**Kick-off: mobile robot arm for parts trays**

We build equipment to order for small machine shops, one customer at a time. Several want trays of parts carried between machines on the late shift, with no fence and no fixed robot at each machine. The product is a six-axis robot arm on a wheeled base. Plan for 50 a year at a works cost of about €35,000 each. Processes and suppliers are open.

**The job**
- The arm carries 5 kg at its tool face, gripper and tray included. The tool face follows ISO 9409-1-31.5-4-M5, because some customers will fit their own tools.
- Trays measure 380 x 300 x 70 mm and weigh 1.05 kg empty. The rim is 12 mm high and stands out 6 mm. Widths vary by 10 mm either way between customers.
- Stands are 500 to 650 mm high. The tray's centre must reach 450 mm beyond the front of the vehicle.
- The arm repeats a taught point within 0.1 mm. Stands have guides that accept a tray 15 mm out of place.

**The vehicle**
- It travels at 1 m/s on indoor concrete, over sills and dips of 8 mm.
- It turns on the spot within a 2.2 m circle with a tray in hand, and is at most 1.0 m wide, cables included.
- It weighs under 300 kg, the limit of our customers' lifts.
- It runs from 48 V batteries for 6 hours at an average of 550 W.
- Protection is IP20; the shops are dry.

**People**
- Staff walk the same aisles. The machine must stop before it reaches anyone, to ISO 3691-4 and ISO 10218.
- One person must be able to push a stopped machine clear.

Customers repair these themselves, so batteries and worn drive parts must come out with hand tools.

# The design

**Where the arm stands**

Reach and turning circle pull against each other, so I start there. The arm has 186 mm from the turret axis J1 to the shoulder J2, a 290 mm upper arm and a 325 mm forearm: 801 mm to the wrist centre. With J1 in the middle of the base, the wrist would have to reach 437 + 450 = 887 mm, which it can't. I put J1 275 mm ahead of the middle, and 612 mm is enough. Cabinet and arm battery go behind it and balance it. J1 turns 92° either way, enough for the front and both sides. In the carrying pose the gripper would meet the cabinet's front at about 99°, so hard stops end the turn at 95°.

For turning, the driven wheels sit at mid-length. In the carrying pose the tray's far corner is 945 mm ahead of the middle and 242 mm to the side, so it sweeps a 1.95 m circle. With the driven wheels on the rear caster line, 322 mm further back, that circle would be 2.6 m.

**Keeping the wheels on the floor**

Four swivel casters steady the deck, and each driven wheel hangs on a sprung arm. The spring gives about 200 N at 260 mm from the pivot, and the axle is at 150 mm: 200 x 260 / 150 = 347 N. With the drive's own weight, about 400 N presses on each tyre. The wheel moves 10 mm up or down. Rigidly mounted wheels would lift off in an 8 mm dip.

At a friction of 0.5 the two tyres give 400 N, or 1.7 m/s² for 242 kg. I ramp at 1.2 m/s², so a stop from 1.2 m/s takes 1.2² / 2.4 = 0.6 m. The same grip limits the arm. The tyres, 220 mm either side of the middle, resist 2 x 200 x 0.22 = 88 N m of twist, so the controller holds J1 to 80 N m, although its drive can peak at 300. At a friction of 0.45 the tyres would already slip, so the final limit must come from grip measured on shop floors.

**Joints**

A planetary reducer with 3 arc minutes of play would let the wrist wander 0.7 mm at 801 mm. That rules it out against 0.1 mm, so all six axes use strain wave reducers with their own crossed roller bearings.

J2 has the hardest job. With the arm level and estimated link masses, it holds (8 kg x 0.615 + 5 x 0.48 + 6 x 0.29 + 5 x 0.145) x 9.81 = 96 N m, and about 109 with the tool held straight out. A 400 W motor at 1.27 N m through 160:1, at about 70% efficiency, gives 140 N m. The link it drives sees about 17 MPa at the 229 N m peak, through the cover screw holes in its waist. Even tripled at a hole's edge, that is about half the 97 MPa fatigue strength of 6061-T6. J1's bearing takes about 160 N m of tilt at rest, to be confirmed with the reducer's supplier.

J3 needs 35 to 48 N m and has 0.64 x 120 x 0.7 = 54, a thin margin that must be worked out again with weighed parts. J4 and J5 need about 13 N m with 5 kg held out level, 0.27 m from the wrist centre, and have 21. J6 has 9 N m: ample for turning a level tray, but a 5 kg load more than 180 mm off a level J6 axis would beat it.

J2 and J3 are direct: motor, reducer and link in line. The motor fills one side of the joint, so the harness passes the other side through a hollow trunnion. That side needs a link of its own, which gives the upper arm two. J1, J4 and J5 have belts and hollow shafts, with the harness up the middle of J1 and J4.

**Castings, plate and print**

At 50 a year no die pays for itself. Milling the turret from solid would start from 219 x 353 x 226 mm, or 47 kg of aluminium. So foot, turret, elbow and forearm are sand cast in A356 and milled only at their seats. The wrist housing starts from about 3 kg, so I mill it from 6061, like the links. The covers of elbow, forearm and wrist are printed nylon.

The 300 kg limit leaves room for mild steel in the base: a 4 mm floor pan and bulkheads, welded, under a 6 mm deck with 50 mm square tubes. It is cheaper than aluminium, and its weight low down helps against tipping. With arm and tool stretched sideways, some 12 kg m lies outside the casters against about 35 inside. The far driven wheel pushes up with 400 N at 0.41 m, which uses another 17 before the casters there lift. A fast swing eats into the rest, so the controller also limits acceleration there. Only some 6 kg m remain, and the limit is still to be calculated from the machine's true weights.

**Holding the tray**

Two air cylinders close phenolic fingers on the rim, each with 115 N. A hook reaches 5 mm under the rim and a lip lies over it, so an unevenly filled tray can't tip out. Rubber pads stop it sliding: 2 x 115 x 0.6 = 138 N. The cylinders are clamped in slots and shift about 9 mm each way, which covers the range of widths. Check valves hold the grip if the air fails.

**Power and people**

The arm has a 60 Ah pack and the wheels a 20 Ah pack. The safety relay runs from the arm's pack, so a flat arm battery stops the wheels too. Together the packs hold 3,840 Wh; six hours at 550 W takes 3,300. An inverter feeds ordinary 230 V servo drives. It costs some energy, but lets me buy packaged motors and drives.

A force-sensing arm could work beside people, but usually needs sensors in every joint. I use three safety scanners instead, all looking out about 176 mm above the floor; the front one sees through an open slot in the shell. The arm has torque only while the wheels stand still. A safety relay has the drives ramp down; its timers then close the arm's brakes and remove the torque, whatever the drives do.

**Leads, assembly and repair**

Two cables with differently keyed plugs join cabinet and foot. Inside the arm the leads meet at connector blocks in turret and elbow, and are tied on both sides of the moving joints. The 9 mm plugs pass the hollow shafts, and a belt comes off over unplugged ends. The gripper's air and switch lines run outside in a sleeve.

The chassis is welded and fitted out first, then deck, battery box and cabinet. The arm is built from the foot outward, with J2, J3 and J6 as ready-made modules. Belts are tensioned by sliding slotted motor plates. The arm battery slides out sideways behind a screwed hatch and door. The base battery and wheel electronics come out through floor hatches, with the machine on stands.

**Check against the brief**

- Payload 5 kg: met on holding torque at full stretch, with J3's margin and J1's bearing still to be confirmed. The gripper weighs about 2.3 kg and the tray 1.05, which leaves only some 1.6 kg for parts.
- Tool face: met, drawn to the standard: four M5 on 31.5 mm, a 40 mm flange and a 20 mm recess.
- Tray widths: met, by resetting the cylinders: each needs 5 mm of shift and has 9.
- Reach: met at both stand heights. J5 turns up to 120° from straight ahead; the high stand needs 105°, the low one 78°. The wrist is then 552 or 471 mm from the shoulder, within the arm's 615.
- Repeatability 0.1 mm: to be tested.
- Placing within 15 mm: to be tested. I expect the base to dock within 10 mm, and nothing on the arm corrects that.
- Speed: 1.2 m/s is planned but not shown. The 1 m/s asked for takes 119 rpm at the 160 mm wheels, and the motor's supplier must confirm its speed under load.
- Sills and dips: the wheels have 10 mm of travel; climbing is to be tested. From a standstill it will fail: at an 8 mm sill the front casters need about 790 x 0.78 = 620 N, and the tyres give 400. So the navigation backs it off and takes the sill at a run: lifting 790 N by 8 mm takes 6.3 J, and 242 kg at 0.5 m/s carry 30. The four casters are unsprung, so one may lift on uneven floor. How far the deck then rocks under the arm stays open; if too far, one pair needs a pivoting beam.
- Turning circle: met, 1.95 m.
- Width: met, about 900 mm over the cable loops.
- Mass: 242 kg estimated, to be weighed.
- Six hours: the energy is there in new packs, but the split between the packs is to be tested. The job takes 86% of their content, so ageing and usable depth must be settled with the supplier, or larger packs fitted.
- IP20: to be tested with a finger probe. Through an open front a hand could reach the cabinet's 230 V switchgear, so a screwed panel closes it, with 6 mm air slots and a 4 mm gap round the battery box. The leads that come out beside the box pass it in a slit grommet. Whether the slots let out enough heat is to be tested too.
- Safety standards: missed as yet at the stations, and the rest is to be tested. The price of scanners is that anyone within 3.8 m of J1, outside the station's cut-out, stops the arm. Someone inside the cut-out doesn't, so it must shrink to the machine and the stand's legs, and these must be too slim to hide a foot. Each station then needs a field of its own, so scanners and relay must offer more than their one for standstill. To be worked out are how many stations a customer has, how the relay learns safely which of them is served, and which scanners and outputs that takes; what the legs' shadows hide further back is to be tested. On the move, the tray leads the base by 508 mm. The field must cover that, 0.6 m of braking and the distance run while scanner and drives respond, which is yet to be added up.
- Pushing clear: a button frees the wheel brakes while held; the force is to be tested. The button needs the arm's battery; with that flat or switched off, jack screws behind the side panels lift the braked wheels.
- Hand-tool repair: met for batteries, arm drives, wheels, wheel motors and belts, though the base battery and the wheel motors need the machine lifted onto stands. The two wheel motors lie end to end with 20 mm between them, and a shaft alone needs 51 mm, so neither can be drawn inward. Each sits on a plate that is screwed to the outside of its swing arm. With side panel, skirts and wheel off, and its leads unplugged through the front floor hatch, it comes out sideways: it measures 76.6 mm across its corners, and the arm's bore 78.
- Works cost: not costed; suppliers' prices must be set against the €35,000 before release. Sand castings, laser-cut steel, printed covers and packaged servo drives serve it.

The fields for the stations aren't in the model that follows, and must be settled before release.

design.py (build123d, millimetres) builds the pieces and their assembly, and ends with product, the parts list, where each made piece names the folder of its shop programs. Part 1 of 6:

FILE: design.py
"""Mobile manipulator: a six-axis arm, its control cabinet and battery box on a low wheeled base. The front is -y."""

import math
from collections import namedtuple
from functools import cache

from build123d import *


# ---------------------------------------------------------------- axes
J1_X, J1_Y = 58, -275
SHOULDER_AHEAD, SHOULDER_UP = 186, 218  # J2 from the middle of the foot's top face
UPPER_ARM, FOREARM = 290, 325
J1_POSE, J2_POSE, J5_POSE = 4, 6, 90  # turned left, leaning back, pointing down
J1_RANGE, J2_BACK, J2_AHEAD, J3_DOWN, J3_UP, J4_RANGE, J5_RANGE, J6_RANGE = 92, 70, 160, 55, 150, 160, 120, 360
OVERRUN = 3  # degrees from a software limit to its hard stop
ZERO_PIN, ZERO_DEEP = 4, 8  # at each axis's zero a gauge pin passes two holes or lies in two notches

# ---------------------------------------------------------------- fasteners, ISO 261 and ISO 273
PITCH = {3: 0.5, 4: 0.7, 5: 0.8, 6: 1, 8: 1.25, 10: 1.5, 12: 1.5}  # M12 is the cable gland's fine thread
CORE = {3: 2.5, 4: 3.3, 5: 4.2, 6: 5, 8: 6.8, 10: 8.5, 12: 10.5}
CLEAR = {3: 3.4, 4: 4.5, 5: 5.5, 6: 6.6, 8: 9, 10: 11}
HEAD = {3: 5.5, 4: 7, 5: 8.5, 6: 10, 8: 13, 10: 16}
KEY = {3: 2.5, 4: 3, 5: 4, 6: 5, 8: 6, 10: 8}
COUNTERBORE_3, SPOT_FACE = 6.4, 17
LEAD_IN, SLIP, PRESS = 0.5, 0.04, 0.04  # chamfer at a seat's mouth; what a pilot is under its bore, and a pressed shaft over it
BEARING_PRESS, DRUM_SLIP = 0.02, 0.2  # on a ground journal; at the drum's wide pilot
DRAFT, CAST_STOCK = 1.5, 2.5
EDGE_BREAK = 0.3  # the chamfer on the cut edges of plates, panels, tubes and links that are too long to tumble

# ---------------------------------------------------------------- catalogue units
Gear = namedtuple("Gear", "size ratio flange_d flange_t nose pilot_d spigot_d length case_pcd case_n case_m out_d out_pcd out_n out_m shaft_d hollow grams")
J1_GEAR = Gear(32, 80, 142, 12, 20, 113, 110, 50, 128, 12, 6, 92, 78, 12, 6, 45, 36, 3100)
J2_GEAR = Gear(25, 160, 107, 10, 26, 86, 67, 52, 96, 10, 5, 64, 48, 8, 8, 14, 0, 1500)
J3_GEAR = Gear(20, 120, 100, 10, 24, 72, 56, 46, 90, 8, 5, 52, 38, 8, 6, 14, 0, 980)
WRIST_GEAR = Gear(17, 50, 80, 12, 25, 62, 56, 39, 72, 8, 4, 54, 42, 8, 4, 25, 19, 720)  # J4 and J5
J6_GEAR = Gear(14, 100, 77, 7, 23, 61, 38, 41, 69, 8, 4, 54, 47, 8, 3, 8, 0, 520)
Servo = namedtuple("Servo", "watts side corner_d flange_t pilot_d pcd m n length rotor_d stack brake encoder_d shaft_d shaft torque holds grams")
SERVO_400 = Servo(400, 60, 78, 7, 50, 70, 5, 4, 118, 32, 42, 28, 38, 14, 30, 1.27, 1.5, 1600)
SERVO_200 = Servo(200, 60, 78, 7, 50, 70, 5, 4, 102, 32, 26, 28, 38, 14, 30, 0.64, 1.5, 1250)
SERVO_100 = Servo(100, 40, 54, 5, 30, 46, 4, 4, 92, 20, 32, 22, 30, 8, 25, 0.32, 0.32, 600)
SERVO_50 = Servo(50, 40, 54, 5, 30, 46, 4, 4, 80, 20, 20, 22, 30, 8, 25, 0.16, 0.32, 480)
ENCODER_L, MOTOR_PILOT_H = 20, 3
MOTOR_SOCKET = {60: (8, 14), 40: (6.5, 12)}  # height and width, by the motor's frame
END_SCREW, SET_SCREW, WAVE_FLOOR = {14: 5, 8: 3}, {14: (4, 6), 8: (3, 4)}, 3  # by the motor's shaft
Belt = namedtuple("Belt", "pitch teeth_in teeth_out length width")  # HTD 5M and 3M
J1_BELT, J4_BELT, J5_BELT = Belt(5, 24, 36, 265, 9), Belt(3, 20, 40, 252, 6), Belt(3, 20, 40, 360, 6)
PULLEY_RIM, PULLEY_HUB, SHAFT_FLAT, HUB_PLAY = 1, 9, 1.2, 0.02
GUARD_PLAY, GUARD_WALL, GUARD_PCD, GUARD_FLANGE = 0.8, 1.3, 99, (108, 4)  # the tubes that keep the harness off the hollow shafts
LINK_BEARING, WRIST_BEARING = (60, 78, 10), (45, 58, 7)  # 6812 and 6809: bore, outside, width
WRIST_FLOAT = 0.5  # behind the 6809's outer ring, so that the reducer's bearing alone sets the wrist along J5
SNAP_RING, SNAP_GROOVE, SNAP_LAND = (74, 79.4, 1.5), (79.6, 1.6), 2  # SB 78, before each 6812
O_RING_CORD, O_RING_GROOVE = 1.5, (2, 1.15)
SEAL = {14: (24, 6), 8: (16, 5)}  # DIN 3760 shaft seals: outside and width

# ---------------------------------------------------------------- foot
FOOT_H, FOOT_R, FOOT_TAIL, FOOT_WALL, FOOT_TOP_T = 170, 99, 168, 6, 12
SOLE_T, SOLE_HALF, SOLE_X, SOLE_STEP = 16, 122, (-128, 46), 101
FOOT_BOLTS = [(x, y) for x in (-112, 30) for y in (-110, 110)]
FOOT_DOWELS = [(-80, 110), (0, -110)]
PLUG_Y, PLUG_Z, PLUG_PLATE, PLUG_WINDOW = 42, 100, (168, 110, 4), (136, 78)
AIR_PORTS, UNION_HOLE = [(0, -32), (0, 32)], 9.5
GASKET_T, GASKET_SQUEEZE = 1, 0.2
PLUG_PLATE_SCREWS = [(u, v) for u in (-76, 0, 76) for v in (-47, 47)]
J1_OUT = 32  # the reducer's output face above the foot
J1_STOP_R, J1_STOP_PIN, J1_STOP_BOSS, J1_BUFFER = 85, (16, 60), (36, 36), (26, 25)  # diameters and lengths

# ---------------------------------------------------------------- turret
RING_D, RING_Z = (208, 220), (2, 58)
RING_WEB_TOP, RING_SKIRT_D, RING_WELL_D, DRUM_PILOT_D = 40, 146, 160, 204
DRUM_R, DRUM_Z, DRUM_WALL = 105, (54, 198), 6
DRUM_BOLT_PCD, DRUM_LUG_TOP, LID_PCD = 176, 68, 194
LID_T, LID_BOSS, LID_SCREW_START = 5, (80, 7), 0
LID_LUG = 10  # the width of the lid screws' lugs; the rear one runs down the drum as a rib, which feeds it from the gate
BARREL_R, BARREL_HALF, NECK_HALF = 62, 101, 66
MODULE_BORE = 80  # takes the motor flanges of J2 and J3
J1_PULLEY_Z, J1_PLATE_Z, J1_PLATE_T = 47, 70, 5
J1_POSTS = [(side * x, y) for side in (-1, 1) for x, y in ((50, 14), (42, 46))]
Stop = namedtuple("Stop", "r width half middle")  # a lug cast on the housing; it lies under the axis in mid range
J2_STOP, J3_STOP = Stop(49.5, 15, 7, 180 - (J2_AHEAD - J2_BACK) / 2), Stop(47.5, 10, 9, 180 - (J3_UP - J3_DOWN) / 2)
STOP_PROUD, STOP_PLAY = 13, 2
BUFFER_GRIP = 0.97  # a buffer's bore, as a share of its pin
J4_STOP_R, J4_STOP_PIN, J4_STOP_PROUD = 50, (5, 12), 4

# ---------------------------------------------------------------- upper arm
LINK_X, LINK_T, LINK_BOSS, LINK_FLOOR = 102, 19, 9, 9
LINK_R, LINK_HALF, LINK_BLEND = (63, 56), (42, 38), 40  # at the shoulder and at the elbow
LINK_WELL_D, LINK_CHANNEL, CHANNEL_FLOOR = 92, 44, 5
CABLE_WELL_D, CABLE_FLOOR = 70, 15  # the cable link keeps more metal round its stop grooves
COVER_T, COVER_EDGE, COVER_HOLLOW = 10, 8, 6
LINK_COVER_SCREWS = [(u, v) for u in (85, 210) for v in (-29, 29)]  # from the inner face
TRUNNION_LIP, TRUNNION_PCD, TRUNNION_BORE, TRUNNION_FLARE, LINER_WALL = (65, 2.5), 51.5, 43, (56, 8), 1.2
RECESS = 2  # each output flange is centred in a recess this deep

# ---------------------------------------------------------------- elbow and forearm, from the elbow's centre; "ahead" is -y
ELBOW_HALF, ELBOW_UNDER, ELBOW_EAVES, ELBOW_TOP, ELBOW_RIDGE = 70, 60, 62, 122, 30
ELBOW_REAR, ELBOW_FRONT, ELBOW_WALL, ELBOW_COVER_T = 60, 92, 5, 18
ELBOW_BOSS_X, COLLAR_D, COLLAR_FRONT, ELBOW_BLEND = 92, 128, 100, 15
ELBOW_COVER_SCREWS = [(-56, -46), (56, -46), (-56, 46), (56, 46), (0, 111)]
J4_OUT, J4_PULLEY, J4_PLATE, WRIST_PLATE_T = 131, 83, 63, 4
J4_PADS = [(-31, 76), (31, 76)]
OUTLET_Z, OUTLET_X = 104, 19
FORE_HALF, FORE_GAP, FORE_FLOOR = 74, 50, 59  # half widths: outside, between the cheeks, floor of the side pockets
FORE_START, FORE_END, FORE_R = 122, 240, (56, 51)
FORE_COVER_START, FORE_COVER_R, FORE_COVER_T = 128, (49, 45), 17
FORE_COVER_SCREWS = [(u, side) for u in (139, 264) for side in (-1, 1)]
FORE_WINDOW, FORE_PORT_D, FORE_CABLE_D, SEAT_T = (54, 46), 60, 32, 8
J5_OUT, J5_PULLEY_X, J5_ZERO_R = 34, 76, 46
J5_PLATE_SCREWS = [(u, v) for u in (-16, 16) for v in (-31, 31)]

# ---------------------------------------------------------------- wrist and gripper, from the wrist's centre
WRIST_HALF, WRIST_DEEP, WRIST_CORNER, WRIST_Z, WRIST_NOSE = 48, 46, 16, (-56, 54), (90, -80)
WRIST_BORE, WRIST_TRUNNION_BORE, WRIST_CAP_T = 56, 36, 12
WRIST_CAP_SCREWS = [(x, y) for x in (-34, 34) for y in (-32, 32)]
WRIST_RELIEF, WRIST_LEAD_WAY, RELIEF_WIDTH = (43, 33), (38, 20), 30  # reach and floor of the room for the J6 encoder's plug, and of the way for its lead
J6_OUT, TOOL_FACE = -85, -97
ISO_FLANGE_D, ISO_RECESS_D, ISO_PCD = 40, 20, 31.5  # ISO 9409-1-31.5-4-M5
COLUMN, COLUMN_H, COLUMN_FOOT = 44, 72, (90, 24)
BEAM = (300, 60, 10)
CLAMP_PLATE, CYLINDER_SCREWS = (62, 70, 6), (95, 123)
CYLINDER_X, CYLINDER, STROKE = (82, 135), (40, 66), 20
GRIP_RESERVE = 2  # the stroke that each piston has left when its finger lies on the tray
FINGER, FINGER_TOP, HOOK = (16, 64, 90), 64, 5
RIM_PLAY, JAW_LEAD, FINGER_LIP = 5, 1.5, 7  # the groove that takes the tray's rim
PAD, PAD_SQUEEZE = (3, 60, 15), 0.1  # solid rubber in the groove, and what it gives under the piston's force
FINGER_SCREWS = (10, 24)  # below the finger's top
TRAY, TRAY_DROP, TRAY_RIM, TRAY_ROWS, TRAY_POCKETS = (300, 380, 70), 300, (6, 12), 5, 22

# ---------------------------------------------------------------- the harness is tied on both sides of each joint, and parts above the belts of J1 and J4
TIE_BASE, TIE_STRAP, TIE_SCREWS = (28, 16, 4), (4.8, 1), [(-8, 0), (8, 0)]
ROUND_TIE, FLAT_TIE, SMALL_TIE, WRIST_TIE = (28, 28), (38, 13), (12, 11), (10, 7)  # the loops' width and height
BLOCK_WAY, BLOCK_PLUG, BLOCK_LENGTH, BLOCK_EAR, TURRET_WAYS, ELBOW_WAYS = 10, 9, 36, 4, 4, 2  # the ways lie in a square of so many to a side
BRACKET_T, FOOT_TIE_X, FOREARM_TIE_AHEAD = 3, -85, 234
TURRET_BRACKET_X, TURRET_BRACKET_LEG, TURRET_BRACKET_SCREWS = -18, (-64, -42), [(-35, -58.5), (-35, -47.5)]
J1_TIE_AT, TURRET_BLOCK_AT, J2_TIE_AT = (8, 125), (-41, 162), (-81, 162)  # (y, z) in the turret
ELBOW_BRACKET_SCREWS, ELBOW_EAR, ELBOW_SHELF, ELBOW_TIE_X = [(-44, 46), (44, 46)], 7, 35, -40
ELBOW_BLOCK_AT, J4_TIE_AT = (18, 4), (18, -29)  # (x, z) in the elbow
WRIST_BRACKET_T, WRIST_BRACKET_Y, WRIST_TIE_X, WRIST_BRACKET_SCREWS = 1.5, 10.5, -48, [(-38, 21), (-28, 21)]

# ---------------------------------------------------------------- the gripper's sleeve, held on the elbow's brow and on the column
SLEEVE_D, SLEEVE_TIE_TAIL = 18, 35
BROW_T, BROW_HALF, BROW_TOP, BROW_TIE = 2, 27, 20, 51  # from the outlets
COLUMN_TIE_DROP, COLUMN_TIE_SPACER = 42, 20

# ---------------------------------------------------------------- base
BASE_HALF, BASE_END, BASE_APEX, BASE_CORNER = 275, 415, 432, 35
DECK_T, DECK_Z, DECK_CORNER = 6, 210, 10
SKIN_T, SKIRT_Z, SKIRT_LINE = 1.5, (44, 166), (66, 80)  # the line rises from the corners to the prow
RUBBING_STRIP, STRIP_RETURN = (5, 19), 10  # thickness and height; how far it runs on past each corner
SIDE_SEAM, SIDE_STEP, TONGUE = 97, (166, 200), (329, 184)
LOUVRES, LOUVRE_Y = (113, 130, 147), (20, 158)  # the lowest runs through
SKIRT_SCREWS, PANEL_SCREWS, TONGUE_SCREW = [(320, 138), (168, 70)], [(168, 160), (168, 192)], (316, 197)  # (y, z)
WINDOW_T, WINDOW_Z, WINDOW_Y, WINDOW_CORNER = 2, (186, 209), (215, 408), 28
LAMP_X, LAMP_Z, LAMP_LENS, LAMP_BOARD, LAMP_SCREW_X, LAMP_STANDOFF = 155, 197, (40, 10), (60, 18, 1.6), 25, 10
CHASSIS_T, FLOOR_Z, BULKHEAD_Y, SHELF_Z, SHELF_END, RIB_X = 4, 34, 190, 106, 400, 110
POST, POSTS, DECK_SCREWS = 25, [(-175, -264), (20, -264)], [(x, y) for x in (-245, 245) for y in (-234, 234)]
CASTER_AT, CASTER_PLATE, CASTER_HOLES, CASTER_WHEEL, CASTER_TRAIL = (213, 322), 70, 52, (75, 26), 20
WHEEL_D, WHEEL_X, WHEEL_SHAFT = 160, (200, 240), 16
SWING_X, SWING_PIVOT, SWING_STOP, SWING_JACK, SWING_SPRING, SWING_TRAVEL = (158, 188), -150, -90, 78, 110, 4
PIN_D, BUSH_D, GEARBOX_D, GEARBOX_PCD, SWING_WALL = 12, 16, 62, 52, 10
MOTOR_BORE, MOTOR_PLATE_D, MOTOR_PLATE_PCD, MOTOR_PLATE_FLANGE = 78, 106, 92, 6  # the wheel motor measures 76.6 across its corners
SPRING_D, SPRING_WIRE, SPRING_COILS, SPRING_FITTED, SPRING_FREE, SPRING_Z = 26, 2.8, 15, 89, 150, 89  # 400 N on each wheel; the casters keep two thirds of the weight
SPRING_GUIDE, SPRING_BOLT_HOLE, JACK_SCREW, JACK_TIP, REAMER_NOTCH = (19, 55), 14, 70, 56, 22
HATCH_Y, HATCH_OPENING, HATCH, PORT_D = 118, (289, 130), (300, 178), 30  # every cable hole takes the same size of grommet
SCANNER_XY, SCANNER_TURN, SCANNER_SPACER = (-224, -364), 63, 12  # in a front corner, with its back to bulkhead and posts
FLANK_SCANNER_XY, FLANK_SCANNER_TURN, FLANK_SCANNER_SPACER = (322, 325), 120, 37  # two hang under the cabinet's rear corners, and look along the flanks and across the tail
CHARGE_Y, DECK_PORT, REAR_PORT, ANTENNA_X = 350, (-245, -70), (-235, 270), 80

# ---------------------------------------------------------------- frame, cabinet and battery box
TUBE, TUBE_WALL, TUBE_CORNER, TUBE_LENGTH = 50, 4, 6, 495
ARM_TUBES, ARM_TUBE_X, CABINET_TUBES = (-346, -122), -17, (195, 340)
FOOT_PLATE_T, FOOT_PLATE_X = 15, (-172, 54)
CABINET_HALF, CABINET_Y, CABINET_TOP, CABINET_T = 365, (-40, 375), 748, 2
FRAME_SIDE, FRAME_TOP, CABINET_BOLT_X = 32, 22, 225
PARTITION_Y, PARTITION_T, CABINET_FLOOR_T = 135, 5, 4
LEAD_HOLE, FRONT_GAP = (DECK_PORT[0], 312), 4  # (x, z) in the front panel, and its gap round the battery box
BOX_X, BOX_Y, BOX_TOP, BOX_T, BOX_EDGE = (-218, 260), (-48, 130), 482, 1.5, 8
PACK, PACK_Y, PACK_Z, PACK_SHELF, DOOR_T = (444, 152, 205), 46, 271, (153, 3), 3  # the arm battery slides out to +x, over the cabinet's floor
GUIDE_T, GUIDE_HIGH, GUIDE_FLARE = 2, 25, (25, 3.5)  # the pack runs between two guides with 0.5 to each
DOOR_SCREWS, BOX_PORT = [(PACK_Y + y, z) for z in (243, 300, 440) for y in (-30, 30)], (-197, 312)  # (y, z) and (x, z)
SIDE_HATCH, SIDE_HATCH_SCREWS = (156, 502), [(-18, 491), (58, 491), (147, 470), (147, 290)]  # (y, z)
STOP_AT, KEY_AT, INLET_AT, REAR_STOP_AT, DEVICE_D = (20, 680), (20, 590), (290, 440), (290, 680), 22  # on the +x wall and the back
START_AT, MODE_AT, WHEEL_RELEASE_AT = [(REAR_STOP_AT[0] - 70 * k, REAR_STOP_AT[1]) for k in (1, 2, 3)]  # beside the rear stop
RAIL_X, RAIL_Z, POLE = (-66, 318), 605, 18  # EN 60715 rail, 35 x 7.5
RAIL_STOPS, SAFETY_MODULE = (-48, 34, 148, 239), 22.5  # where each kind of device begins
REAR_RAIL_X, REAR_RAIL_Z, TERMINALS, RAIL_SCREW_INSET = (-170, -80), 560, 48, 6  # behind the partition, seen from the rear
DUCT, DUCT_X, DUCT_LOW, DUCT_HIGH = (42, 62), (-89, 341), 490, 722
ISOLATOR_AT, FAN_AT = (45, 640), (290, 595)  # (y, z) on the side wall
GLANDS = [(32, 232, 335), (32, 168, 322), (20, 15, 325), (20, 225, 400)]  # thread, y, z
PENDANT, PENDANT_AT, PENDANT_TURN, STOP_BUTTON_AT = (290, 185, 66), (212, 175), 29, (-95, -48)
COIL_AT, COIL_R = (-140, 95), 140


# ================================================================ features
HERE = Location()
TO_RIGHT, TO_LEFT, TO_FRONT, TO_REAR, DOWNWARD = Rot(0, 90, 0), Rot(0, -90, 0), Rot(90, 0, 0), Rot(-90, 0, 0), Rot(180, 0, 0)
SIDE_VIEW = Plane.YZ.location  # sketch in (y, z), thickness along x
CUT = Mode.SUBTRACT


def up(z):
    return Pos(0, 0, z)


def spots(points, at=HERE):
    return [at * Pos(x, y) for x, y in points]


def polar(r, degrees):
    return r * math.cos(math.radians(degrees)), r * math.sin(math.radians(degrees))


def bolt_circle(pcd, count, at=HERE, start=None):
    """Places on a circle; unless start is given they straddle the x axis."""
    return spots([polar(pcd / 2, (180 / count if start is None else start) + k * 360 / count) for k in range(count)], at)


def several(at):
    return Locations(*(at if isinstance(at, list) else [at]))


def rod(d, z0, z1, at=HERE, mode=Mode.ADD):
    with several(at), Locations(up((z0 + z1) / 2)):
        Cylinder(d / 2, abs(z1 - z0), mode=mode)


def bore(d, z0, z1, at=HERE):
    rod(d, z0, z1, at, CUT)


def rounded(width, height, r=0):
    with BuildSketch() as outline:
        RectangleRounded(width, height, r) if r else Rectangle(width, height)
    return outline.sketch


def slab(outline, z0, z1, at=HERE, mode=Mode.ADD):
    with BuildPart(mode=Mode.PRIVATE) as prism:
        extrude(up(z0) * outline, z1 - z0, dir=(0, 0, 1))
    with several(at):
        add(prism.part, mode=mode)


def block(x0, x1, y0, y1, z0, z1, at=HERE, mode=Mode.ADD, r=0):
    slab(Pos((x0 + x1) / 2, (y0 + y1) / 2) * rounded(abs(x1 - x0), abs(y1 - y0), r), z0, z1, at, mode)


def figure(corners):
    """A face through (x, y) or (x, y, corner radius)."""
    with BuildSketch() as outline:
        with BuildLine():
            Polyline(*[c[:2] for c in corners], close=True)
        make_face()
        for x, y, r in (c for c in corners if len(c) > 2):
            fillet(outline.vertices().sort_by_distance((x, y, 0))[0], r)
    return outline.sketch


def turned(profile, at=HERE, mode=Mode.ADD):
    """Revolves a half section of (diameter, z) about z."""
    with BuildPart(mode=Mode.PRIVATE) as body:
        revolve(TO_FRONT * figure([(p[0] / 2, *p[1:]) for p in profile]), Axis.Z)
    with several(at):
        add(body.part, mode=mode)


def seat(d, depth, at):
    """A bored seat with a lead-in, going down from the face at z = 0."""
    turned([(0, 0), (d + 2 * LEAD_IN, 0), (d, -LEAD_IN), (d, -depth), (0, -depth)], at, CUT)


def drill_point(d):
    return d / 2 / math.tan(math.radians(70))


def blind(d, depth, at):
    turned([(0, 0), (d, 0), (d, -depth), (0, -depth - drill_point(d))], at, CUT)


def tapped(m, depth, at):
    """A blind thread, with the tap drill going two pitches deeper."""
    end = depth + 2 * PITCH[m]
    turned([(0, 0), (m, 0), (m, -depth), (CORE[m], -depth), (CORE[m], -end), (0, -end - drill_point(CORE[m]))], at, CUT)


def countersunk(m, depth, at):
    head = 2.24 * m + 0.2
    turned([(0, 0), (head, 0), (CLEAR[m], (CLEAR[m] - head) / 2), (CLEAR[m], -depth), (0, -depth)], at, CUT)


def slot(length, width):
    with BuildSketch() as outline:
        SlotOverall(length, width)
    return outline.sketch


def arc_slot(r, middle, half, width):
    with BuildSketch() as outline:
        SlotArc(Edge.make_circle(r, start_angle=middle - half, end_angle=middle + half), width)
    return outline.sketch


def zero_notch(at, depth):
    """Its round end lies at the origin, and it opens along x."""
    slab(Pos(6, 0) * slot(12 + ZERO_PIN, ZERO_PIN), -depth, 0, at, CUT)


def bent(path, t, r):
    """The section of a bent sheet: path is one face, the metal lies to its left, r is the inside radius unless a corner gives its own."""
    ways = [(Vector(*b[:2]) - Vector(*a[:2])).normalized() for a, b in zip(path, path[1:])]
    near, far = [], []
    for k, point in enumerate(path):
        before, after = ways[max(k - 1, 0)], ways[min(k, len(ways) - 1)]
        shift = Vector(0, 0, 1).cross(before + after) * (t / (1 + before.dot(after)))
        inside = point[2] if len(point) > 2 else r
        radii = [(inside + t,), (inside,)][::1 if before.cross(after).Z > 0 else -1] if 0 < k < len(ways) else [(), ()]
        near.append((*point[:2], *radii[0]))
        far.append((point[0] + shift.X, point[1] + shift.Y, *radii[1]))
    return figure(near + far[::-1])


def drafted(outline, half):
    """The outline drawn out both ways from its plane, with a pattern's draft."""
    with BuildPart(mode=Mode.PRIVATE) as body:
        extrude(outline, half, both=True, taper=DRAFT)
    return body.part


# ================================================================ standard parts
def hex_socket(across, z0, z1):
    with BuildSketch() as socket:
        RegularPolygon(across / 2, 6, major_radius=False)
    slab(socket.sketch, z0, z1, mode=CUT)


@cache
def make_cap_screw(m, length):
    """ISO 4762."""
    with BuildPart() as screw:
        turned([(0, -length), (0.78 * m, -length), (m, 0.11 * m - length), (m, 0), (HEAD[m], 0), (HEAD[m], 0.9 * m), (HEAD[m] - 0.2 * m, m), (0, m)])
        hex_socket(KEY[m], 0.45 * m, m)
    return screw.part


@cache
def make_button_screw(m, length):
    """ISO 7380."""
    with BuildPart() as screw:
        turned([(0, -length), (0.78 * m, -length), (m, 0.11 * m - length), (m, 0), (1.9 * m, 0), (1.9 * m, 0.1 * m), (1.6 * m, 0.33 * m), (0.85 * m, 0.55 * m), (0, 0.55 * m)])
        hex_socket(0.62 * m, 0.2 * m, m)
    return screw.part


@cache
def make_flat_screw(m, length):
    """ISO 10642."""
    with BuildPart() as screw:
        turned([(0, -length), (0.78 * m, -length), (m, 0.11 * m - length), (m, -0.62 * m), (2.24 * m, 0), (0, 0)])
        hex_socket(0.62 * m, -0.4 * m, 0)
    return screw.part


@cache
def make_hex_screw(m, length, across, height):
    """ISO 4017, threaded up to its head."""
    with BuildPart() as screw:
        with BuildSketch():
            RegularPolygon(across / 2, 6, major_radius=False)
        extrude(amount=height)
        turned([(0, 0), (1.2 * across, 0), (1.2 * across, height - 0.8), (across, height), (0, height)], mode=Mode.INTERSECT)
        turned([(0, -length), (0.78 * m, -length), (m, 0.11 * m - length), (m, 0), (0, 0)])
    return screw.part


@cache
def make_set_screw(m, length):
    """ISO 4026."""
    with BuildPart() as screw:
        turned([(0, -length), (0.65 * m, -length), (m, 0.175 * m - length), (m, -0.1 * m), (0.8 * m, 0), (0, 0)])
        hex_socket(m / 2, -length / 2, 0)
    return screw.part


@cache
def make_standoff(length):
    """Hexagonal, with an M5 stud below z = 0 and an M5 thread in its top."""
    with BuildPart() as standoff:
        with BuildSketch():
            RegularPolygon(4, 6, major_radius=False)
        extrude(amount=length)
        rod(5, -8, 0)
        bore(5, length - 12, length)
    return standoff.part


@cache
def make_tie(loop):
    """A mount for two countersunk screws, with its cable tie; the leads pass along x."""
    (width, height), (strap, t), (length, across, base) = loop, TIE_STRAP, TIE_BASE
    with BuildPart() as tie:
        slab(rounded(length, across, 2), 0, base)
        slab(rounded(width + 2 * t, height + 2 * t, 0.45 * height + t), -strap / 2, strap / 2, up(base + height / 2) * SIDE_VIEW)
        slab(rounded(width, height, 0.45 * height), -strap / 2, strap / 2, up(base + height / 2) * SIDE_VIEW, CUT)
        countersunk(4, base, spots(TIE_SCREWS, up(base)))
    return tie.part


def make_cable_tie(loop, tail=0):
    """Drawn tight round a bracket's waist, whose back is z = 0, and the leads that lie along x on it."""
    (width, height), (strap, t) = loop, TIE_STRAP
    half, r = width / 2, 0.43 * height
    with BuildPart() as tie:
        slab(figure([(-half - t, -t, t), (half + t, -t, t), (half + t, height + t, r + t), (-half - t, height + t, r + t)]), -strap / 2, strap / 2, SIDE_VIEW)
        slab(figure([(-half, 0), (half, 0), (half, height, r), (-half, height, r)]), -strap / 2, strap / 2, SIDE_VIEW, CUT)
        block(-strap / 2 - t, strap / 2 + t, -2.5, 2.5, -4, -t)
        block(-strap / 2, strap / 2, -2.5 - tail, 0, -3.5, t - 3.5)
    return tie.part


def block_ways(n):
    """(across, up) from the middle of a connector block."""
    return [((i - (n - 1) / 2) * BLOCK_WAY, (j - (n - 1) / 2) * BLOCK_WAY) for i in range(n) for j in range(n)]


def block_screws(n):
    return [(0, side * (n * BLOCK_WAY / 2 + 6)) for side in (-1, 1)]


@cache
def make_connector_block(n):
    """A holder with n x n slim push-pull connectors that lie along x; each plug passes the cable guards beside the other leads."""
    side = n * BLOCK_WAY
    with BuildPart() as holder:
        block(-10, 10, -side / 2, side / 2, 0, side)
        slab(rounded(14, side + 22, 3), 0, BLOCK_EAR)
        rod(BLOCK_PLUG, -BLOCK_LENGTH / 2, BLOCK_LENGTH / 2, spots(block_ways(n), up(side / 2) * SIDE_VIEW))
        bore(CLEAR[4], 0, BLOCK_EAR, spots(block_screws(n)))
    return holder.part


def tongue(tie, width, way):
    """The corners along one edge of a bracket's tongue, with a waist for the cable tie at x = tie; it ends toward way."""
    return [(tie - 3 * way, width / 2 + 2), (tie - 3 * way, width / 2), (tie + 3 * way, width / 2), (tie + 3 * way, width / 2 + 2), (tie + 7 * way, width / 2 + 2, 1.5)]


@cache
def make_dowel(d, length):
    """ISO 2338."""
    with BuildPart() as pin:
        turned([(0, 0), (0.8 * d, 0), (d, 0.1 * d), (d, length - 0.1 * d), (0.8 * d, length), (0, length)])
    return pin.part


def make_stop_pin(d, length):
    """Hardened, and ground oversize so that it stays in aluminium."""
    return make_dowel(d + min(PRESS, 0.005 * d), length)


@cache
def make_sleeve(inside, outside, length):
    """Washers, spacers, buffers and springs."""
    with BuildPart() as sleeve:
        rod(outside, 0, length)
        bore(inside, 0, length)
    return sleeve.part


@cache
def make_bearing_ring(size, outer):
    """The row of balls is drawn as a ridge on the inner ring, which runs in the outer ring's groove."""
    inside, outside, width = size
    middle, play = (inside + outside) / 2, 0.05 * outer
    race = [(middle + 2 * play, 0), (middle + 2 * play, 0.25 * width - play), (middle + 0.4 * width + 2 * play, 0.35 * width - play)]
    race += [(d, width - z) for d, z in race[::-1]]
    with BuildPart() as ring:
        turned([(outside if outer else inside, 0), *race, (outside if outer else inside, width)])
    return ring.part


def make_snap_ring():
    inside, outside, t = SNAP_RING
    with BuildPart() as ring:
        rod(outside, 0, t)
        bore(inside, 0, t)
        block(0, outside, -7, 7, 0, t, mode=CUT)
    return ring.part


WELD_NUT = {4: (7, 3.5), 6: (10, 5), 8: (14, 6.5)}  # DIN 928: side and height


@cache
def make_weld_nut(m):
    side, height = WELD_NUT[m]
    with BuildPart() as nut:
        slab(rounded(side, side, 0.1 * side), 0, height)
        bore(m, 0, height)
    return nut.part


@cache
def make_o_ring(inside):
    with BuildPart() as ring:
        Torus((inside + O_RING_CORD) / 2, O_RING_CORD / 2)
    return ring.part


@cache
def make_shaft_seal(shaft_d):
    outside, width = SEAL[shaft_d]
    with BuildPart() as seal:
        turned([(shaft_d + 2, 0), (outside + PRESS, 0), (outside + PRESS, width), (outside - 2, width), (outside - 2, 1.5), (shaft_d + 3, 1.5), (shaft_d + 3, width - 1), (shaft_d, width - 1), (shaft_d, width - 2)])
    return seal.part


# ================================================================ servo motors: the shaft points up from the flange at z = 0
def servo_section(s, z0, z1):
    """The square frame, with its corners fluted for the flange screws."""
    block(-s.side / 2, s.side / 2, -s.side / 2, s.side / 2, z0, z1, r=s.side / 4)
    bore(HEAD[s.m] + 2.5, z0, z1, bolt_circle(s.pcd, s.n))


def brake_top(s):
    return s.brake + ENCODER_L - s.length


def shaft_key(d, z0, z1, mode=Mode.ADD):
    """DIN 6885 parallel key, or its way in a hub."""
    width, proud = {8: (3, 1.2), 14: (5, 2)}[d]
    block(0, d / 2 + proud, -width / 2, width / 2, z0, z1, mode=mode)


def motor_sockets(s):
    """The keyed sockets for the motor's and brake's lead and for the encoder's."""
    height, _ = MOTOR_SOCKET[s.side]
    return Pos((s.side + height) / 2, 0, brake_top(s) + 10), Pos((s.encoder_d + height) / 2, 0, ENCODER_L / 2 - s.length)


def motor_socket(s, at):
    height, width = MOTOR_SOCKET[s.side]
    block(-height, height / 2, -width / 2, width / 2, -7, 7, at, r=1.5)


@cache
def make_stator(s):
    with BuildPart() as stator:
        block(-s.side / 2, s.side / 2, -s.side / 2, s.side / 2, -s.flange_t, 0)
        rod(s.corner_d, -s.flange_t, 0, mode=Mode.INTERSECT)
        servo_section(s, brake_top(s), -s.flange_t)
        rod(s.pilot_d - SLIP, 0, MOTOR_PILOT_H)
        motor_socket(s, motor_sockets(s)[0])
        bore(CLEAR[s.m], -s.flange_t, 0, bolt_circle(s.pcd, s.n))
        bore(s.rotor_d + 1, brake_top(s) + 5, brake_top(s) + 6 + s.stack)
        bore(s.shaft_d + 0.1, brake_top(s), MOTOR_PILOT_H)
    return stator.part


@cache
def make_rotor(s):
    with BuildPart() as rotor:
        turned([(0, ENCODER_L / 2 - s.length), (s.shaft_d, ENCODER_L / 2 - s.length), (s.shaft_d, s.shaft - LEAD_IN), (s.shaft_d - 2 * LEAD_IN, s.shaft), (0, s.shaft)])
        rod(s.rotor_d, brake_top(s) + 5.5, brake_top(s) + 5.5 + s.stack)
        shaft_key(s.shaft_d, s.shaft / 2 + 2, s.shaft - 1)
        bore(END_SCREW[s.shaft_d], s.shaft - 10, s.shaft)
    return rotor.part


@cache
def make_brake(s):
    with BuildPart() as brake:
        servo_section(s, ENCODER_L - s.length, brake_top(s))
        bore(s.shaft_d + 0.1, ENCODER_L - s.length, brake_top(s))
    return brake.part


@cache
def make_encoder(s):
    with BuildPart() as encoder:
        turned([(0, -s.length), (s.encoder_d - 4, -s.length), (s.encoder_d, 2 - s.length), (s.encoder_d, ENCODER_L - s.length), (0, ENCODER_L - s.length)])
        motor_socket(s, motor_sockets(s)[1])
        bore(s.shaft_d + 1, ENCODER_L / 2 - 1 - s.length, ENCODER_L - s.length)
    return encoder.part


# ================================================================ strain wave reducers: the output face is z = 0 and looks up
def flange_back(g):
    return -g.nose - g.flange_t


def cup_d(g):
    return min(g.spigot_d - 10, g.out_d - 4)


def back_cover(g):
    """A unit with a hollow shaft is shut at the back by the plate that carries the shaft's bearing."""
    return 3 if g.hollow else 0


def out_thread(g):
    return 1.5 * g.out_m + 3


@cache
def make_output_bearing(g):
    """The outer ring of the crossed roller bearing, with its lip seal."""
    with BuildPart() as ring:
        turned([(g.out_d + 0.1, -g.nose), (g.pilot_d - SLIP, -g.nose), (g.pilot_d - SLIP, -4), (g.pilot_d - 2, -3), (g.out_d + 0.1, -3)])
    return ring.part


def guard_screw_places(at=HERE):
    """In the back of the J1 reducer."""
    return bolt_circle(GUARD_PCD, 3, at * up(-J1_GEAR.length) * DOWNWARD, 0)


def shaft_flats(d, z0, z1, mode):
    """Two flats on a hollow shaft, or the same in its pulley's bore."""
    block(d / 2 - SHAFT_FLAT, d / 2, -d / 4, d / 4, z0, z1, [HERE, Rot(0, 0, 180)], mode)


@cache
def make_circular_spline(g):
    with BuildPart() as spline:
        rod(g.flange_d, flange_back(g), -g.nose)
        rod(g.spigot_d - SLIP, -g.length, flange_back(g))
        bore(cup_d(g) + 0.2, back_cover(g) - g.length, -g.nose)
        bore(g.shaft_d + 0.1, -g.length, -g.nose)
        bore(CLEAR[g.case_m], flange_back(g), -g.nose, bolt_circle(g.case_pcd, g.case_n))
        if g is J1_GEAR:
            bore(4, -8, 0, guard_screw_places())
    return spline.part


@cache
def make_flexspline(g):
    """The thin cup, with the output flange that is the bearing's inner ring."""
    with BuildPart() as cup:
        rod(g.out_d - SLIP, 0.2 - g.nose, 0)
        rod(cup_d(g), back_cover(g) + 0.5 - g.length, 0.2 - g.nose)
        bore(cup_d(g) - 2, -g.length, 0.2 - g.nose)
        if g.hollow:
            bore(g.shaft_d + 0.1, -g.length, 0)
        bore(g.out_m, -out_thread(g), 0, bolt_circle(g.out_pcd, g.out_n))
    return cup.part


@cache
def make_hollow_wave_generator(g, z0, z1, hub):
    """The elliptical plug with its bearing, on a shaft from z0 to z1 that has flats under the pulley."""
    with BuildPart() as plug:
        rod(cup_d(g) - 2.1, back_cover(g) + 0.1 - g.length, min(15 - g.length, -0.5 - g.nose))
        rod(g.shaft_d, z0, z1)
        bore(g.hollow, z0, z1)
        shaft_flats(g.shaft_d, *hub, CUT)
    return plug.part


def wave_top(g, s):
    return motor_face(g) + s.shaft + WAVE_FLOOR


@cache
def make_wave_generator(g, s):
    """Slips over the motor's shaft and key; an end screw draws its floor against the shaft's end, which sets its depth."""
    top = wave_top(g, s)
    with BuildPart() as plug:
        rod(cup_d(g) - 2.1, 1 - g.length, top)
        bore(s.shaft_d + HUB_PLAY, -g.length, top - WAVE_FLOOR)
        shaft_key(s.shaft_d, -g.length, top - WAVE_FLOOR, CUT)
        bore(CLEAR[END_SCREW[s.shaft_d]], -g.length, top)
    return plug.part


ADAPTER_T, ADAPTER_WALL = 6, 15


def motor_face(g):
    return -g.length - ADAPTER_WALL


def module_seat(g):
    return flange_back(g) - ADAPTER_T


def o_ring_bore(g):
    return g.spigot_d + 5


@cache
def make_motor_flange(g, s, housing_bore):
    """Joins a motor to a reducer and shuts the grease in: an O-ring in its face, a shaft seal in its wall."""
    face, rear, back, floor = flange_back(g), motor_face(g), module_seat(g), -g.length - 1
    seal_d, seal_w = SEAL[s.shaft_d]
    outside, c = housing_bore - SLIP, LEAD_IN
    with BuildPart() as flange:
        turned([(g.spigot_d + 2 * c, face), (g.flange_d, face), (g.flange_d, back), (outside, back), (outside, rear + c), (outside - 2 * c, rear),
                (s.pilot_d + 2 * c, rear), (s.pilot_d, rear + c), (s.pilot_d, rear + 4), (seal_d, rear + 4), (seal_d, rear + 4 + seal_w),
                (seal_d - 3, rear + 4 + seal_w), (seal_d - 3, floor), (g.spigot_d, floor), (g.spigot_d, face - c)])
        turned([(o_ring_bore(g) - 0.4, face), (o_ring_bore(g) - 0.4 + 2 * O_RING_GROOVE[0], face), (o_ring_bore(g) - 0.4 + 2 * O_RING_GROOVE[0], face - O_RING_GROOVE[1]),
                (o_ring_bore(g) - 0.4, face - O_RING_GROOVE[1])], mode=CUT)
        bore(CLEAR[g.case_m], back, face, bolt_circle(g.case_pcd, g.case_n))
        tapped(s.m, 2 * s.m + 0.5, bolt_circle(s.pcd, s.n, up(rear) * DOWNWARD))
    return flange.part


# ================================================================ belt drives
def pitch_d(b, teeth):
    return b.pitch * teeth / math.pi


def centres(b):
    """The distance between the pulleys that a stock belt gives."""
    run = b.length - b.pitch * (b.teeth_in + b.teeth_out) / 2
    return round((run + math.sqrt(run ** 2 - 2 * (pitch_d(b, b.teeth_out) - pitch_d(b, b.teeth_in)) ** 2)) / 4, 1)


def tip_d(b, teeth):
    return pitch_d(b, teeth) - 0.24 * b.pitch


def pulley_width(b):
    return b.width + 1 + 2 * PULLEY_RIM


def pulley_teeth(b, teeth, z0, z1):
    d = tip_d(b, teeth)
    with BuildSketch(mode=Mode.PRIVATE) as section:
        Circle(d / 2)
        with PolarLocations(d / 2 - 0.1 * b.pitch, teeth):
            Circle(0.3 * b.pitch, mode=CUT)
    slab(section.sketch, z0, z1)


def set_screw_place(s):
    """In the motor pulley's hub, opposite the key."""
    return up(-PULLEY_HUB / 2) * TO_LEFT * up(s.shaft_d / 2 + SET_SCREW[s.shaft_d][1])


@cache
def make_motor_pulley(b, s):
    """Flanged, from z = 0 up, with its hub toward the motor; it slips over shaft and key."""
    (m, length), width = SET_SCREW[s.shaft_d], pulley_width(b)
    with BuildPart() as pulley:
        pulley_teeth(b, b.teeth_in, 0, width)
        rod(tip_d(b, b.teeth_in) + b.pitch + 1, 0, PULLEY_RIM, [HERE, up(width - PULLEY_RIM)])
        rod(2 * s.shaft_d, -PULLEY_HUB, 0)
        bore(s.shaft_d + HUB_PLAY, -PULLEY_HUB, width)
        shaft_key(s.shaft_d, -PULLEY_HUB, width, CUT)
        bore(m, -length - 1, 2, set_screw_place(s))
    return pulley.part


@cache
def make_driven_pulley(b, g):
    """Without flanges, so that the belt slides on from the side; it is bonded on the hollow shaft, whose flats carry the torque."""
    with BuildPart() as pulley:
        pulley_teeth(b, b.teeth_out, 0, pulley_width(b))
        bore(g.shaft_d + SLIP, 0, pulley_width(b))
        shaft_flats(g.shaft_d + SLIP, 0, pulley_width(b), Mode.ADD)
    return pulley.part


def tangent_band(r0, r1, length):
    """Two circles, at x = 0 and x = length, and the band between their tangents."""
    lean = math.degrees(math.asin((r0 - r1) / length))
    (ax, ay), (bx, by) = polar(r0, 90 - lean), polar(r1, 90 - lean)
    with BuildSketch() as band:
        with BuildLine():
            ThreePointArc((ax, ay), (-r0, 0), (ax, -ay))
            Line((ax, -ay), (length + bx, -by))
            ThreePointArc((length + bx, -by), (length + r1, 0), (length + bx, by))
            Line((length + bx, by), (ax, ay))
        make_face()
    return band.sketch


@cache
def make_belt(b):
    """Round the driven pulley at the origin and the motor's along x; its teeth are left out."""
    r0, r1, back = tip_d(b, b.teeth_out) / 2, tip_d(b, b.teeth_in) / 2, 0.35 * b.pitch
    with BuildPart() as belt:
        slab(tangent_band(r0 + back, r1 + back, centres(b)), PULLEY_RIM + 0.5, PULLEY_RIM + 0.5 + b.width)
        slab(tangent_band(r0, r1, centres(b)), 0, pulley_width(b), mode=CUT)
    return belt.part


def motor_plate(s, outline, t, slots, m):
    """The motor's pilot and threads at the origin; slots along x let the belt be tensioned."""
    with BuildPart() as plate:
        slab(outline, 0, t)
        bore(s.pilot_d + 0.4, 0, t)
        bore(s.m, 0, t, bolt_circle(s.pcd, s.n))
        slab(slot(CLEAR[m] + 4, CLEAR[m]), 0, t, spots(slots), CUT)
    return plate.part


def make_j1_motor_plate():
    c = centres(J1_BELT)
    half = [(31, 32, 4), (2, 32, 3), (2, 50, 8), (4 - c, 61, 4), (4 - c, 24, 4), (-32, 24, 3)]
    outline = figure(half + [(x, -y, r) for x, y, r in half[::-1]])
    return motor_plate(SERVO_400, outline, J1_PLATE_T, [(y - c, x) for x, y in J1_POSTS], 5)


def make_j4_motor_plate():
    outline = figure([(21, -22, 4), (21, 22, 4), (4, 38, 4), (-21, 38, 4), (-21, -38, 4), (4, -38, 4)])
    return motor_plate(SERVO_100, outline, WRIST_PLATE_T, [(z - centres(J4_BELT), x) for x, z in J4_PADS], 4)


def make_j5_motor_plate():
    return motor_plate(SERVO_100, rounded(52, 74, 6), WRIST_PLATE_T, J5_PLATE_SCREWS, 4)


# ================================================================ foot: the sole is z = 0, J1 is the z axis, the plugs look to -x
PLUG_FACE = Pos(-FOOT_TAIL, 0, PLUG_Z) * TO_LEFT * Rot(0, 0, -90)  # y is up
J1_AT = up(FOOT_H + J1_OUT)
J1_FOOT_STOP, J1_ZERO = Pos(-J1_STOP_R, 0, FOOT_H), Pos(0, -J1_STOP_R)


def foot_plan(inset):
    r, tail = FOOT_R - inset, FOOT_TAIL + 5 - inset
    with BuildSketch() as plan:
        with BuildLine():
            ThreePointArc((0, -r), (r, 0), (0, r))
            Polyline((0, r), (-tail, r), (-tail, -r), (0, -r))
        make_face()
        fillet(plan.vertices().group_by(Axis.X)[0], 10)
    return plan.sketch


def foot_skin(stock):
    """The casting's outside, with stock on the sole and the top."""
    with BuildPart() as skin:
        extrude(up(-stock) * foot_plan(0), FOOT_H + 2 * stock, taper=1.1)
        extrude(Pos(sum(SOLE_X) / 2, 0, -stock) * rounded(SOLE_X[1] - SOLE_X[0], 2 * SOLE_HALF, 14), SOLE_T + 2 + stock, taper=DRAFT)
    return skin.part


def foot_room(stock):
    with BuildPart() as room:
        extrude(up(-stock) * foot_plan(FOOT_WALL), FOOT_H - FOOT_TOP_T + stock, taper=1.1)
        fillet(room.faces().sort_by(Axis.Z)[-1].edges(), 5)
        block(-FOOT_TAIL - 9, 7 - FOOT_TAIL, -FOOT_R, FOOT_R, -9, FOOT_H, mode=CUT)
        rod(J1_GEAR.spigot_d - 2 * stock, FOOT_H / 2, FOOT_H + stock)
        d, depth = J1_STOP_BOSS
        turned([(0, -depth), (d - 2, -depth, 3), (d, -FOOT_TOP_T), (0, -FOOT_TOP_T)], J1_FOOT_STOP, CUT)
    return room.part


def make_foot():
    g, stock = J1_GEAR, CAST_STOCK
    with BuildPart() as foot:
        add(foot_skin(stock))
        add(foot_room(stock), mode=CUT)
        block(-FOOT_TAIL, 2 * FOOT_R, -2 * FOOT_R, 2 * FOOT_R, 0, FOOT_H, mode=Mode.INTERSECT)
        block(-FOOT_TAIL, FOOT_R, SOLE_STEP, 2 * FOOT_R, SOLE_T, 2 * SOLE_T, [HERE, Pos(0, -SOLE_STEP - 2 * FOOT_R)], CUT)
        seat(g.spigot_d, FOOT_TOP_T + 1, up(FOOT_H))
        bore(g.case_m, -FOOT_TOP_T - 1, 0, bolt_circle(g.case_pcd, g.case_n, up(FOOT_H)))
        bore(J1_STOP_PIN[0], -J1_STOP_BOSS[1], 0, J1_FOOT_STOP)
        blind(ZERO_PIN, ZERO_DEEP, J1_ZERO * up(FOOT_H))
        bore(CLEAR[10], 0, SOLE_T, spots(FOOT_BOLTS))
        bore(6, 0, SOLE_T, spots(FOOT_DOWELS))
        slab(rounded(*PLUG_WINDOW, 10), -14, 0, PLUG_FACE, CUT)
        bore(4, -14, 0, spots(PLUG_PLATE_SCREWS, PLUG_FACE))
    return foot.part


PLUG_BORE, PLUG_FLANGE, PLUG_FLANGE_T, PLUG_SCREWS = 42, 62, 4, 49

def plug_screw_places(at=HERE):
    return [at * Pos(side * PLUG_Y + u * PLUG_SCREWS / 2, v * PLUG_SCREWS / 2) for side in (-1, 1) for u in (-1, 1) for v in (-1, 1)]


BACKUP_SCREWS = [(0, -21), (0, 21)]


def plug_plate_outline():
    with BuildSketch() as outline:
        add(rounded(*PLUG_PLATE[:2], 6))
        with Locations(*PLUG_PLATE_SCREWS):
            Circle(CLEAR[4] / 2, mode=CUT)
    return outline.sketch


def make_plug_plate():
    with BuildPart() as plate:
        slab(plug_plate_outline(), 0, PLUG_PLATE[2])
        bore(PLUG_BORE, 0, PLUG_PLATE[2], spots([(-PLUG_Y, 0), (PLUG_Y, 0)]))
        bore(4, 0, PLUG_PLATE[2], plug_screw_places())
        bore(3, 0, PLUG_PLATE[2], spots(BACKUP_SCREWS))
        bore(UNION_HOLE, 0, PLUG_PLATE[2], spots(AIR_PORTS))
    return plate.part


def make_plug_gasket():
    with BuildPart() as gasket:
        slab(plug_plate_outline(), 0, GASKET_T)
        slab(rounded(*PLUG_WINDOW, 10), 0, GASKET_T, mode=CUT)
    return gasket.part


POWER_KEYS, SIGNAL_KEYS = (90, 215), (90, 305)  # so that neither plug enters the other's socket


def plug_keys(keys, z0, z1, play=0, mode=Mode.ADD):
    block(PLUG_BORE / 2 - 2, PLUG_BORE / 2 + 1 + play, -1.5 - play, 1.5 + play, z0, z1, [Rot(0, 0, a) for a in keys], mode)


@cache
def make_foot_socket(keys):
    with BuildPart() as socket:
        slab(rounded(PLUG_FLANGE, PLUG_FLANGE, 6), 0, PLUG_FLANGE_T)
        rod(PLUG_BORE - 1, -14, 18)
        plug_keys(keys, PLUG_FLANGE_T, 18)
        bore(CLEAR[4], 0, PLUG_FLANGE_T, bolt_circle(PLUG_SCREWS * math.sqrt(2), 4))
    return socket.part


ELBOW_PLUG_BEND = (42, 30)  # where the backshell starts to bend, and its radius


@cache
def make_elbow_plug(keys):
    """A cable plug whose backshell bends toward -y, ribbed at the coupling ring and the cable clamp."""
    start, r = ELBOW_PLUG_BEND
    outlet = Pos(0, -r, start + r) * TO_FRONT
    with BuildPart() as plug:
        turned([(PLUG_BORE - 1, 8), (60, 8), (60, 16), (57, 17), (57, 20), (60, 21), (60, 30), (52, 32), (52, start), (0, start), (0, 18), (PLUG_BORE - 1, 18)])
        with BuildSketch(Plane.XY.offset(start)):
            Circle(25)
        revolve(axis=Axis((0, -r, start), (1, 0, 0)), revolution_arc=90)
        turned([(0, 0), (54, 0), (54, 10), (48, 11), (48, 14), (52, 15), (52, 24), (40, 30), (20, 30), (20, 20), (0, 20)], outlet)
        plug_keys(keys, 8, 18, 0.1, CUT)
    return plug.part


def guard_tube(g, z0, z1):
    d = g.hollow - 2 * GUARD_PLAY
    rod(d, z0, z1)
    turned([(0, z0), (d - GUARD_WALL, z0), (d - 2 * GUARD_WALL, z0 + 1.5), (d - 2 * GUARD_WALL, z1 - 1.5), (d - GUARD_WALL, z1), (0, z1)], mode=CUT)


def make_j1_cable_guard():
    """Stands still in the hollow shaft, which runs at up to 3000 rpm."""
    g, (d, t) = J1_GEAR, GUARD_FLANGE
    with BuildPart() as guard:
        rod(d, -g.length - t, -g.length)
        bore(cup_d(g) + 2, -g.length - 1, -g.length)
        bore(CLEAR[4], 0, t, guard_screw_places())
        guard_tube(g, -g.length - t, J1_SHAFT[1] + 4)
    return guard.part


def make_j4_cable_guard():
    """Its collar is bonded in the forearm."""
    with BuildPart() as guard:
        rod(FORE_CABLE_D - 0.2, 0.5, SEAT_T)
        guard_tube(WRIST_GEAR, J4_SHAFT[0] - 3, SEAT_T)
    return guard.part


def make_backup_battery():
    """A lithium cell in a holder keeps the encoders' counts."""
    with BuildPart() as holder:
        block(-8, 8, -25, 25, 0, 3, r=3)
        block(-9, 9, -17, 17, 0, 52, r=4)
        bore(CLEAR[3], 0, 3, spots(BACKUP_SCREWS))
    return holder.part


# ================================================================ turret: the foot's top is z = 0, the shoulder lies toward -y
SHOULDER = Pos(0, -SHOULDER_AHEAD, SHOULDER_UP)
J2_AT = Pos(LINK_X + RECESS, 0, 0) * TO_RIGHT  # from the shoulder
LINK_SEAT = SNAP_LAND + SNAP_GROOVE[1] + LINK_BEARING[2]  # from the housing's face to the bearing's shoulder
J2_BEARING_FACE = Pos(-BARREL_HALF, 0, 0) * TO_LEFT


def j1_stop_groove():
    """The foot's buffer runs in it; what is left between its ends is the lug that stops J1."""
    return arc_slot(J1_STOP_R, 180, J1_RANGE + OVERRUN, J1_BUFFER[0] + STOP_PLAY)


def turret_ring_blank():
    g, (z0, z1), c, web = J1_GEAR, RING_Z, LEAD_IN, J1_OUT - RECESS
    with BuildPart() as ring:
        turned([(RING_SKIRT_D, z0), (RING_D[0], z0), (RING_D[1], z1 - 12), (RING_D[1], z1 - 3), (RING_D[1] - 6, z1), (DRUM_PILOT_D + 2 * c, z1), (DRUM_PILOT_D, z1 - c),
                (DRUM_PILOT_D, DRUM_Z[0]), (RING_WELL_D, DRUM_Z[0]), (RING_WELL_D, RING_WEB_TOP), (g.shaft_d + 5, RING_WEB_TOP), (g.shaft_d + 5, J1_OUT), (g.out_d, J1_OUT),
                (g.out_d, web + c), (g.out_d + 2 * c, web), (RING_SKIRT_D, web)])
    return ring.part


def make_turret_ring():
    """The turret's base: it sits on the J1 output and carries the motor and the drum."""
    g, web = J1_GEAR, J1_OUT - RECESS
    with BuildPart() as ring:
        add(turret_ring_blank())
        slab(j1_stop_groove(), RING_Z[0], web, mode=CUT)
        bore(CLEAR[g.out_m], web, RING_WEB_TOP, bolt_circle(g.out_pcd, g.out_n))
        bore(5, web, RING_WEB_TOP, spots(J1_POSTS))
        bore(4, web, RING_WEB_TOP, spots(TURRET_BRACKET_SCREWS))
        tapped(8, 16, bolt_circle(DRUM_BOLT_PCD, 4, up(DRUM_Z[0])))
        bore(ZERO_PIN, web, DRUM_Z[0], J1_ZERO)
    return ring.part


def neck_outline(inset):
    """Side view (y, z) of the neck from the drum to the barrel."""
    r = BARREL_R - 5 - inset
    low, high = polar(r, -130), polar(r, 45)
    return figure([(-60, DRUM_Z[0] + 16 + inset), (-98, DRUM_Z[0] + 16 + inset), (low[0] - SHOULDER_AHEAD, low[1] + SHOULDER_UP), (-SHOULDER_AHEAD, SHOULDER_UP),
                   (high[0] - SHOULDER_AHEAD, high[1] + SHOULDER_UP - 24), (-112, DRUM_Z[1] - 5 - inset), (-60, DRUM_Z[1] - 5 - inset)])


def neck(inset):
    with BuildPart(mode=Mode.PRIVATE) as body:
        add(drafted(Plane.YZ * neck_outline(inset), NECK_HALF - inset))
        fillet(body.edges().group_by(Axis.X)[0] + body.edges().group_by(Axis.X)[-1], 14 - inset)
    return body.part


def lug_outline(stop, stock=0):
    return arc_slot(stop.r, stop.middle, stop.half, stop.width + 2 * stock)


def cast_lug(stop, stock, face):
    with BuildPart(mode=Mode.PRIVATE) as lug:
        extrude(lug_outline(stop, stock), STOP_PROUD + stock, dir=(0, 0, 1), taper=DRAFT)
    add(face * lug.part)


def turret_skin(stock):
    """The casting's outside; it parts in the plane x = 0."""
    fall = BARREL_HALF * math.tan(math.radians(1.1))
    with BuildPart() as skin:
        rod(2 * DRUM_R, DRUM_Z[0] - 2 * stock, DRUM_Z[1] + 2 * stock)
        add(neck(0))
        fillet(skin.edges(Select.NEW), 4)
        turned([(0, -BARREL_HALF - stock), (2 * (BARREL_R - fall), -BARREL_HALF - stock), (2 * BARREL_R, 0), (2 * (BARREL_R - fall), BARREL_HALF + stock), (0, BARREL_HALF + stock)], SHOULDER * TO_RIGHT)
        fillet(skin.edges(Select.NEW), 6)
        cast_lug(J2_STOP, stock, SHOULDER * J2_BEARING_FACE)
    return skin.part


def turret_room(stock):
    seat_x, inner, bearing_x = LINK_X + RECESS + module_seat(J2_GEAR), 2 * (BARREL_R - 7), LINK_SEAT + 3 - BARREL_HALF
    with BuildPart() as room:
        rod(2 * (DRUM_R - DRUM_WALL), DRUM_Z[0] - 2 * stock, DRUM_Z[1] + 2 * stock)
        add(neck(DRUM_WALL))
        bore(2 * BARREL_R, seat_x - 15, BARREL_HALF, SHOULDER * TO_RIGHT)
        for k in range(4):
            block(DRUM_BOLT_PCD / 2 - 12, DRUM_R + 9, -12, 12, DRUM_Z[0] - 9, DRUM_LUG_TOP + 2, Rot(0, 0, 45 + 90 * k), CUT, r=11)
            lug_foot = DRUM_Z[0] - 9 if k == 1 else DRUM_Z[1] - 14
            block((LID_PCD - LID_LUG) / 2, DRUM_R + 5, -LID_LUG / 2, LID_LUG / 2, lug_foot, DRUM_Z[1] + 9, Rot(0, 0, LID_SCREW_START + 90 * k), CUT, r=4)
        turned([(0, -BARREL_HALF - stock), (LINK_BEARING[1] - 6 - 2 * stock, -BARREL_HALF - stock), (LINK_BEARING[1] - 6 - 2 * stock, bearing_x), (inner - 10, bearing_x), (inner, bearing_x + 5),
                (inner, seat_x - 20), (inner - 10, seat_x - 15), (MODULE_BORE - 2 * stock, seat_x - 15), (MODULE_BORE - 2 * stock, seat_x + stock), (J2_GEAR.flange_d + 1 - 2 * stock, seat_x + stock),
                (J2_GEAR.flange_d + 1 - 2 * stock, BARREL_HALF + stock), (0, BARREL_HALF + stock)], SHOULDER * TO_RIGHT)
    return room.part
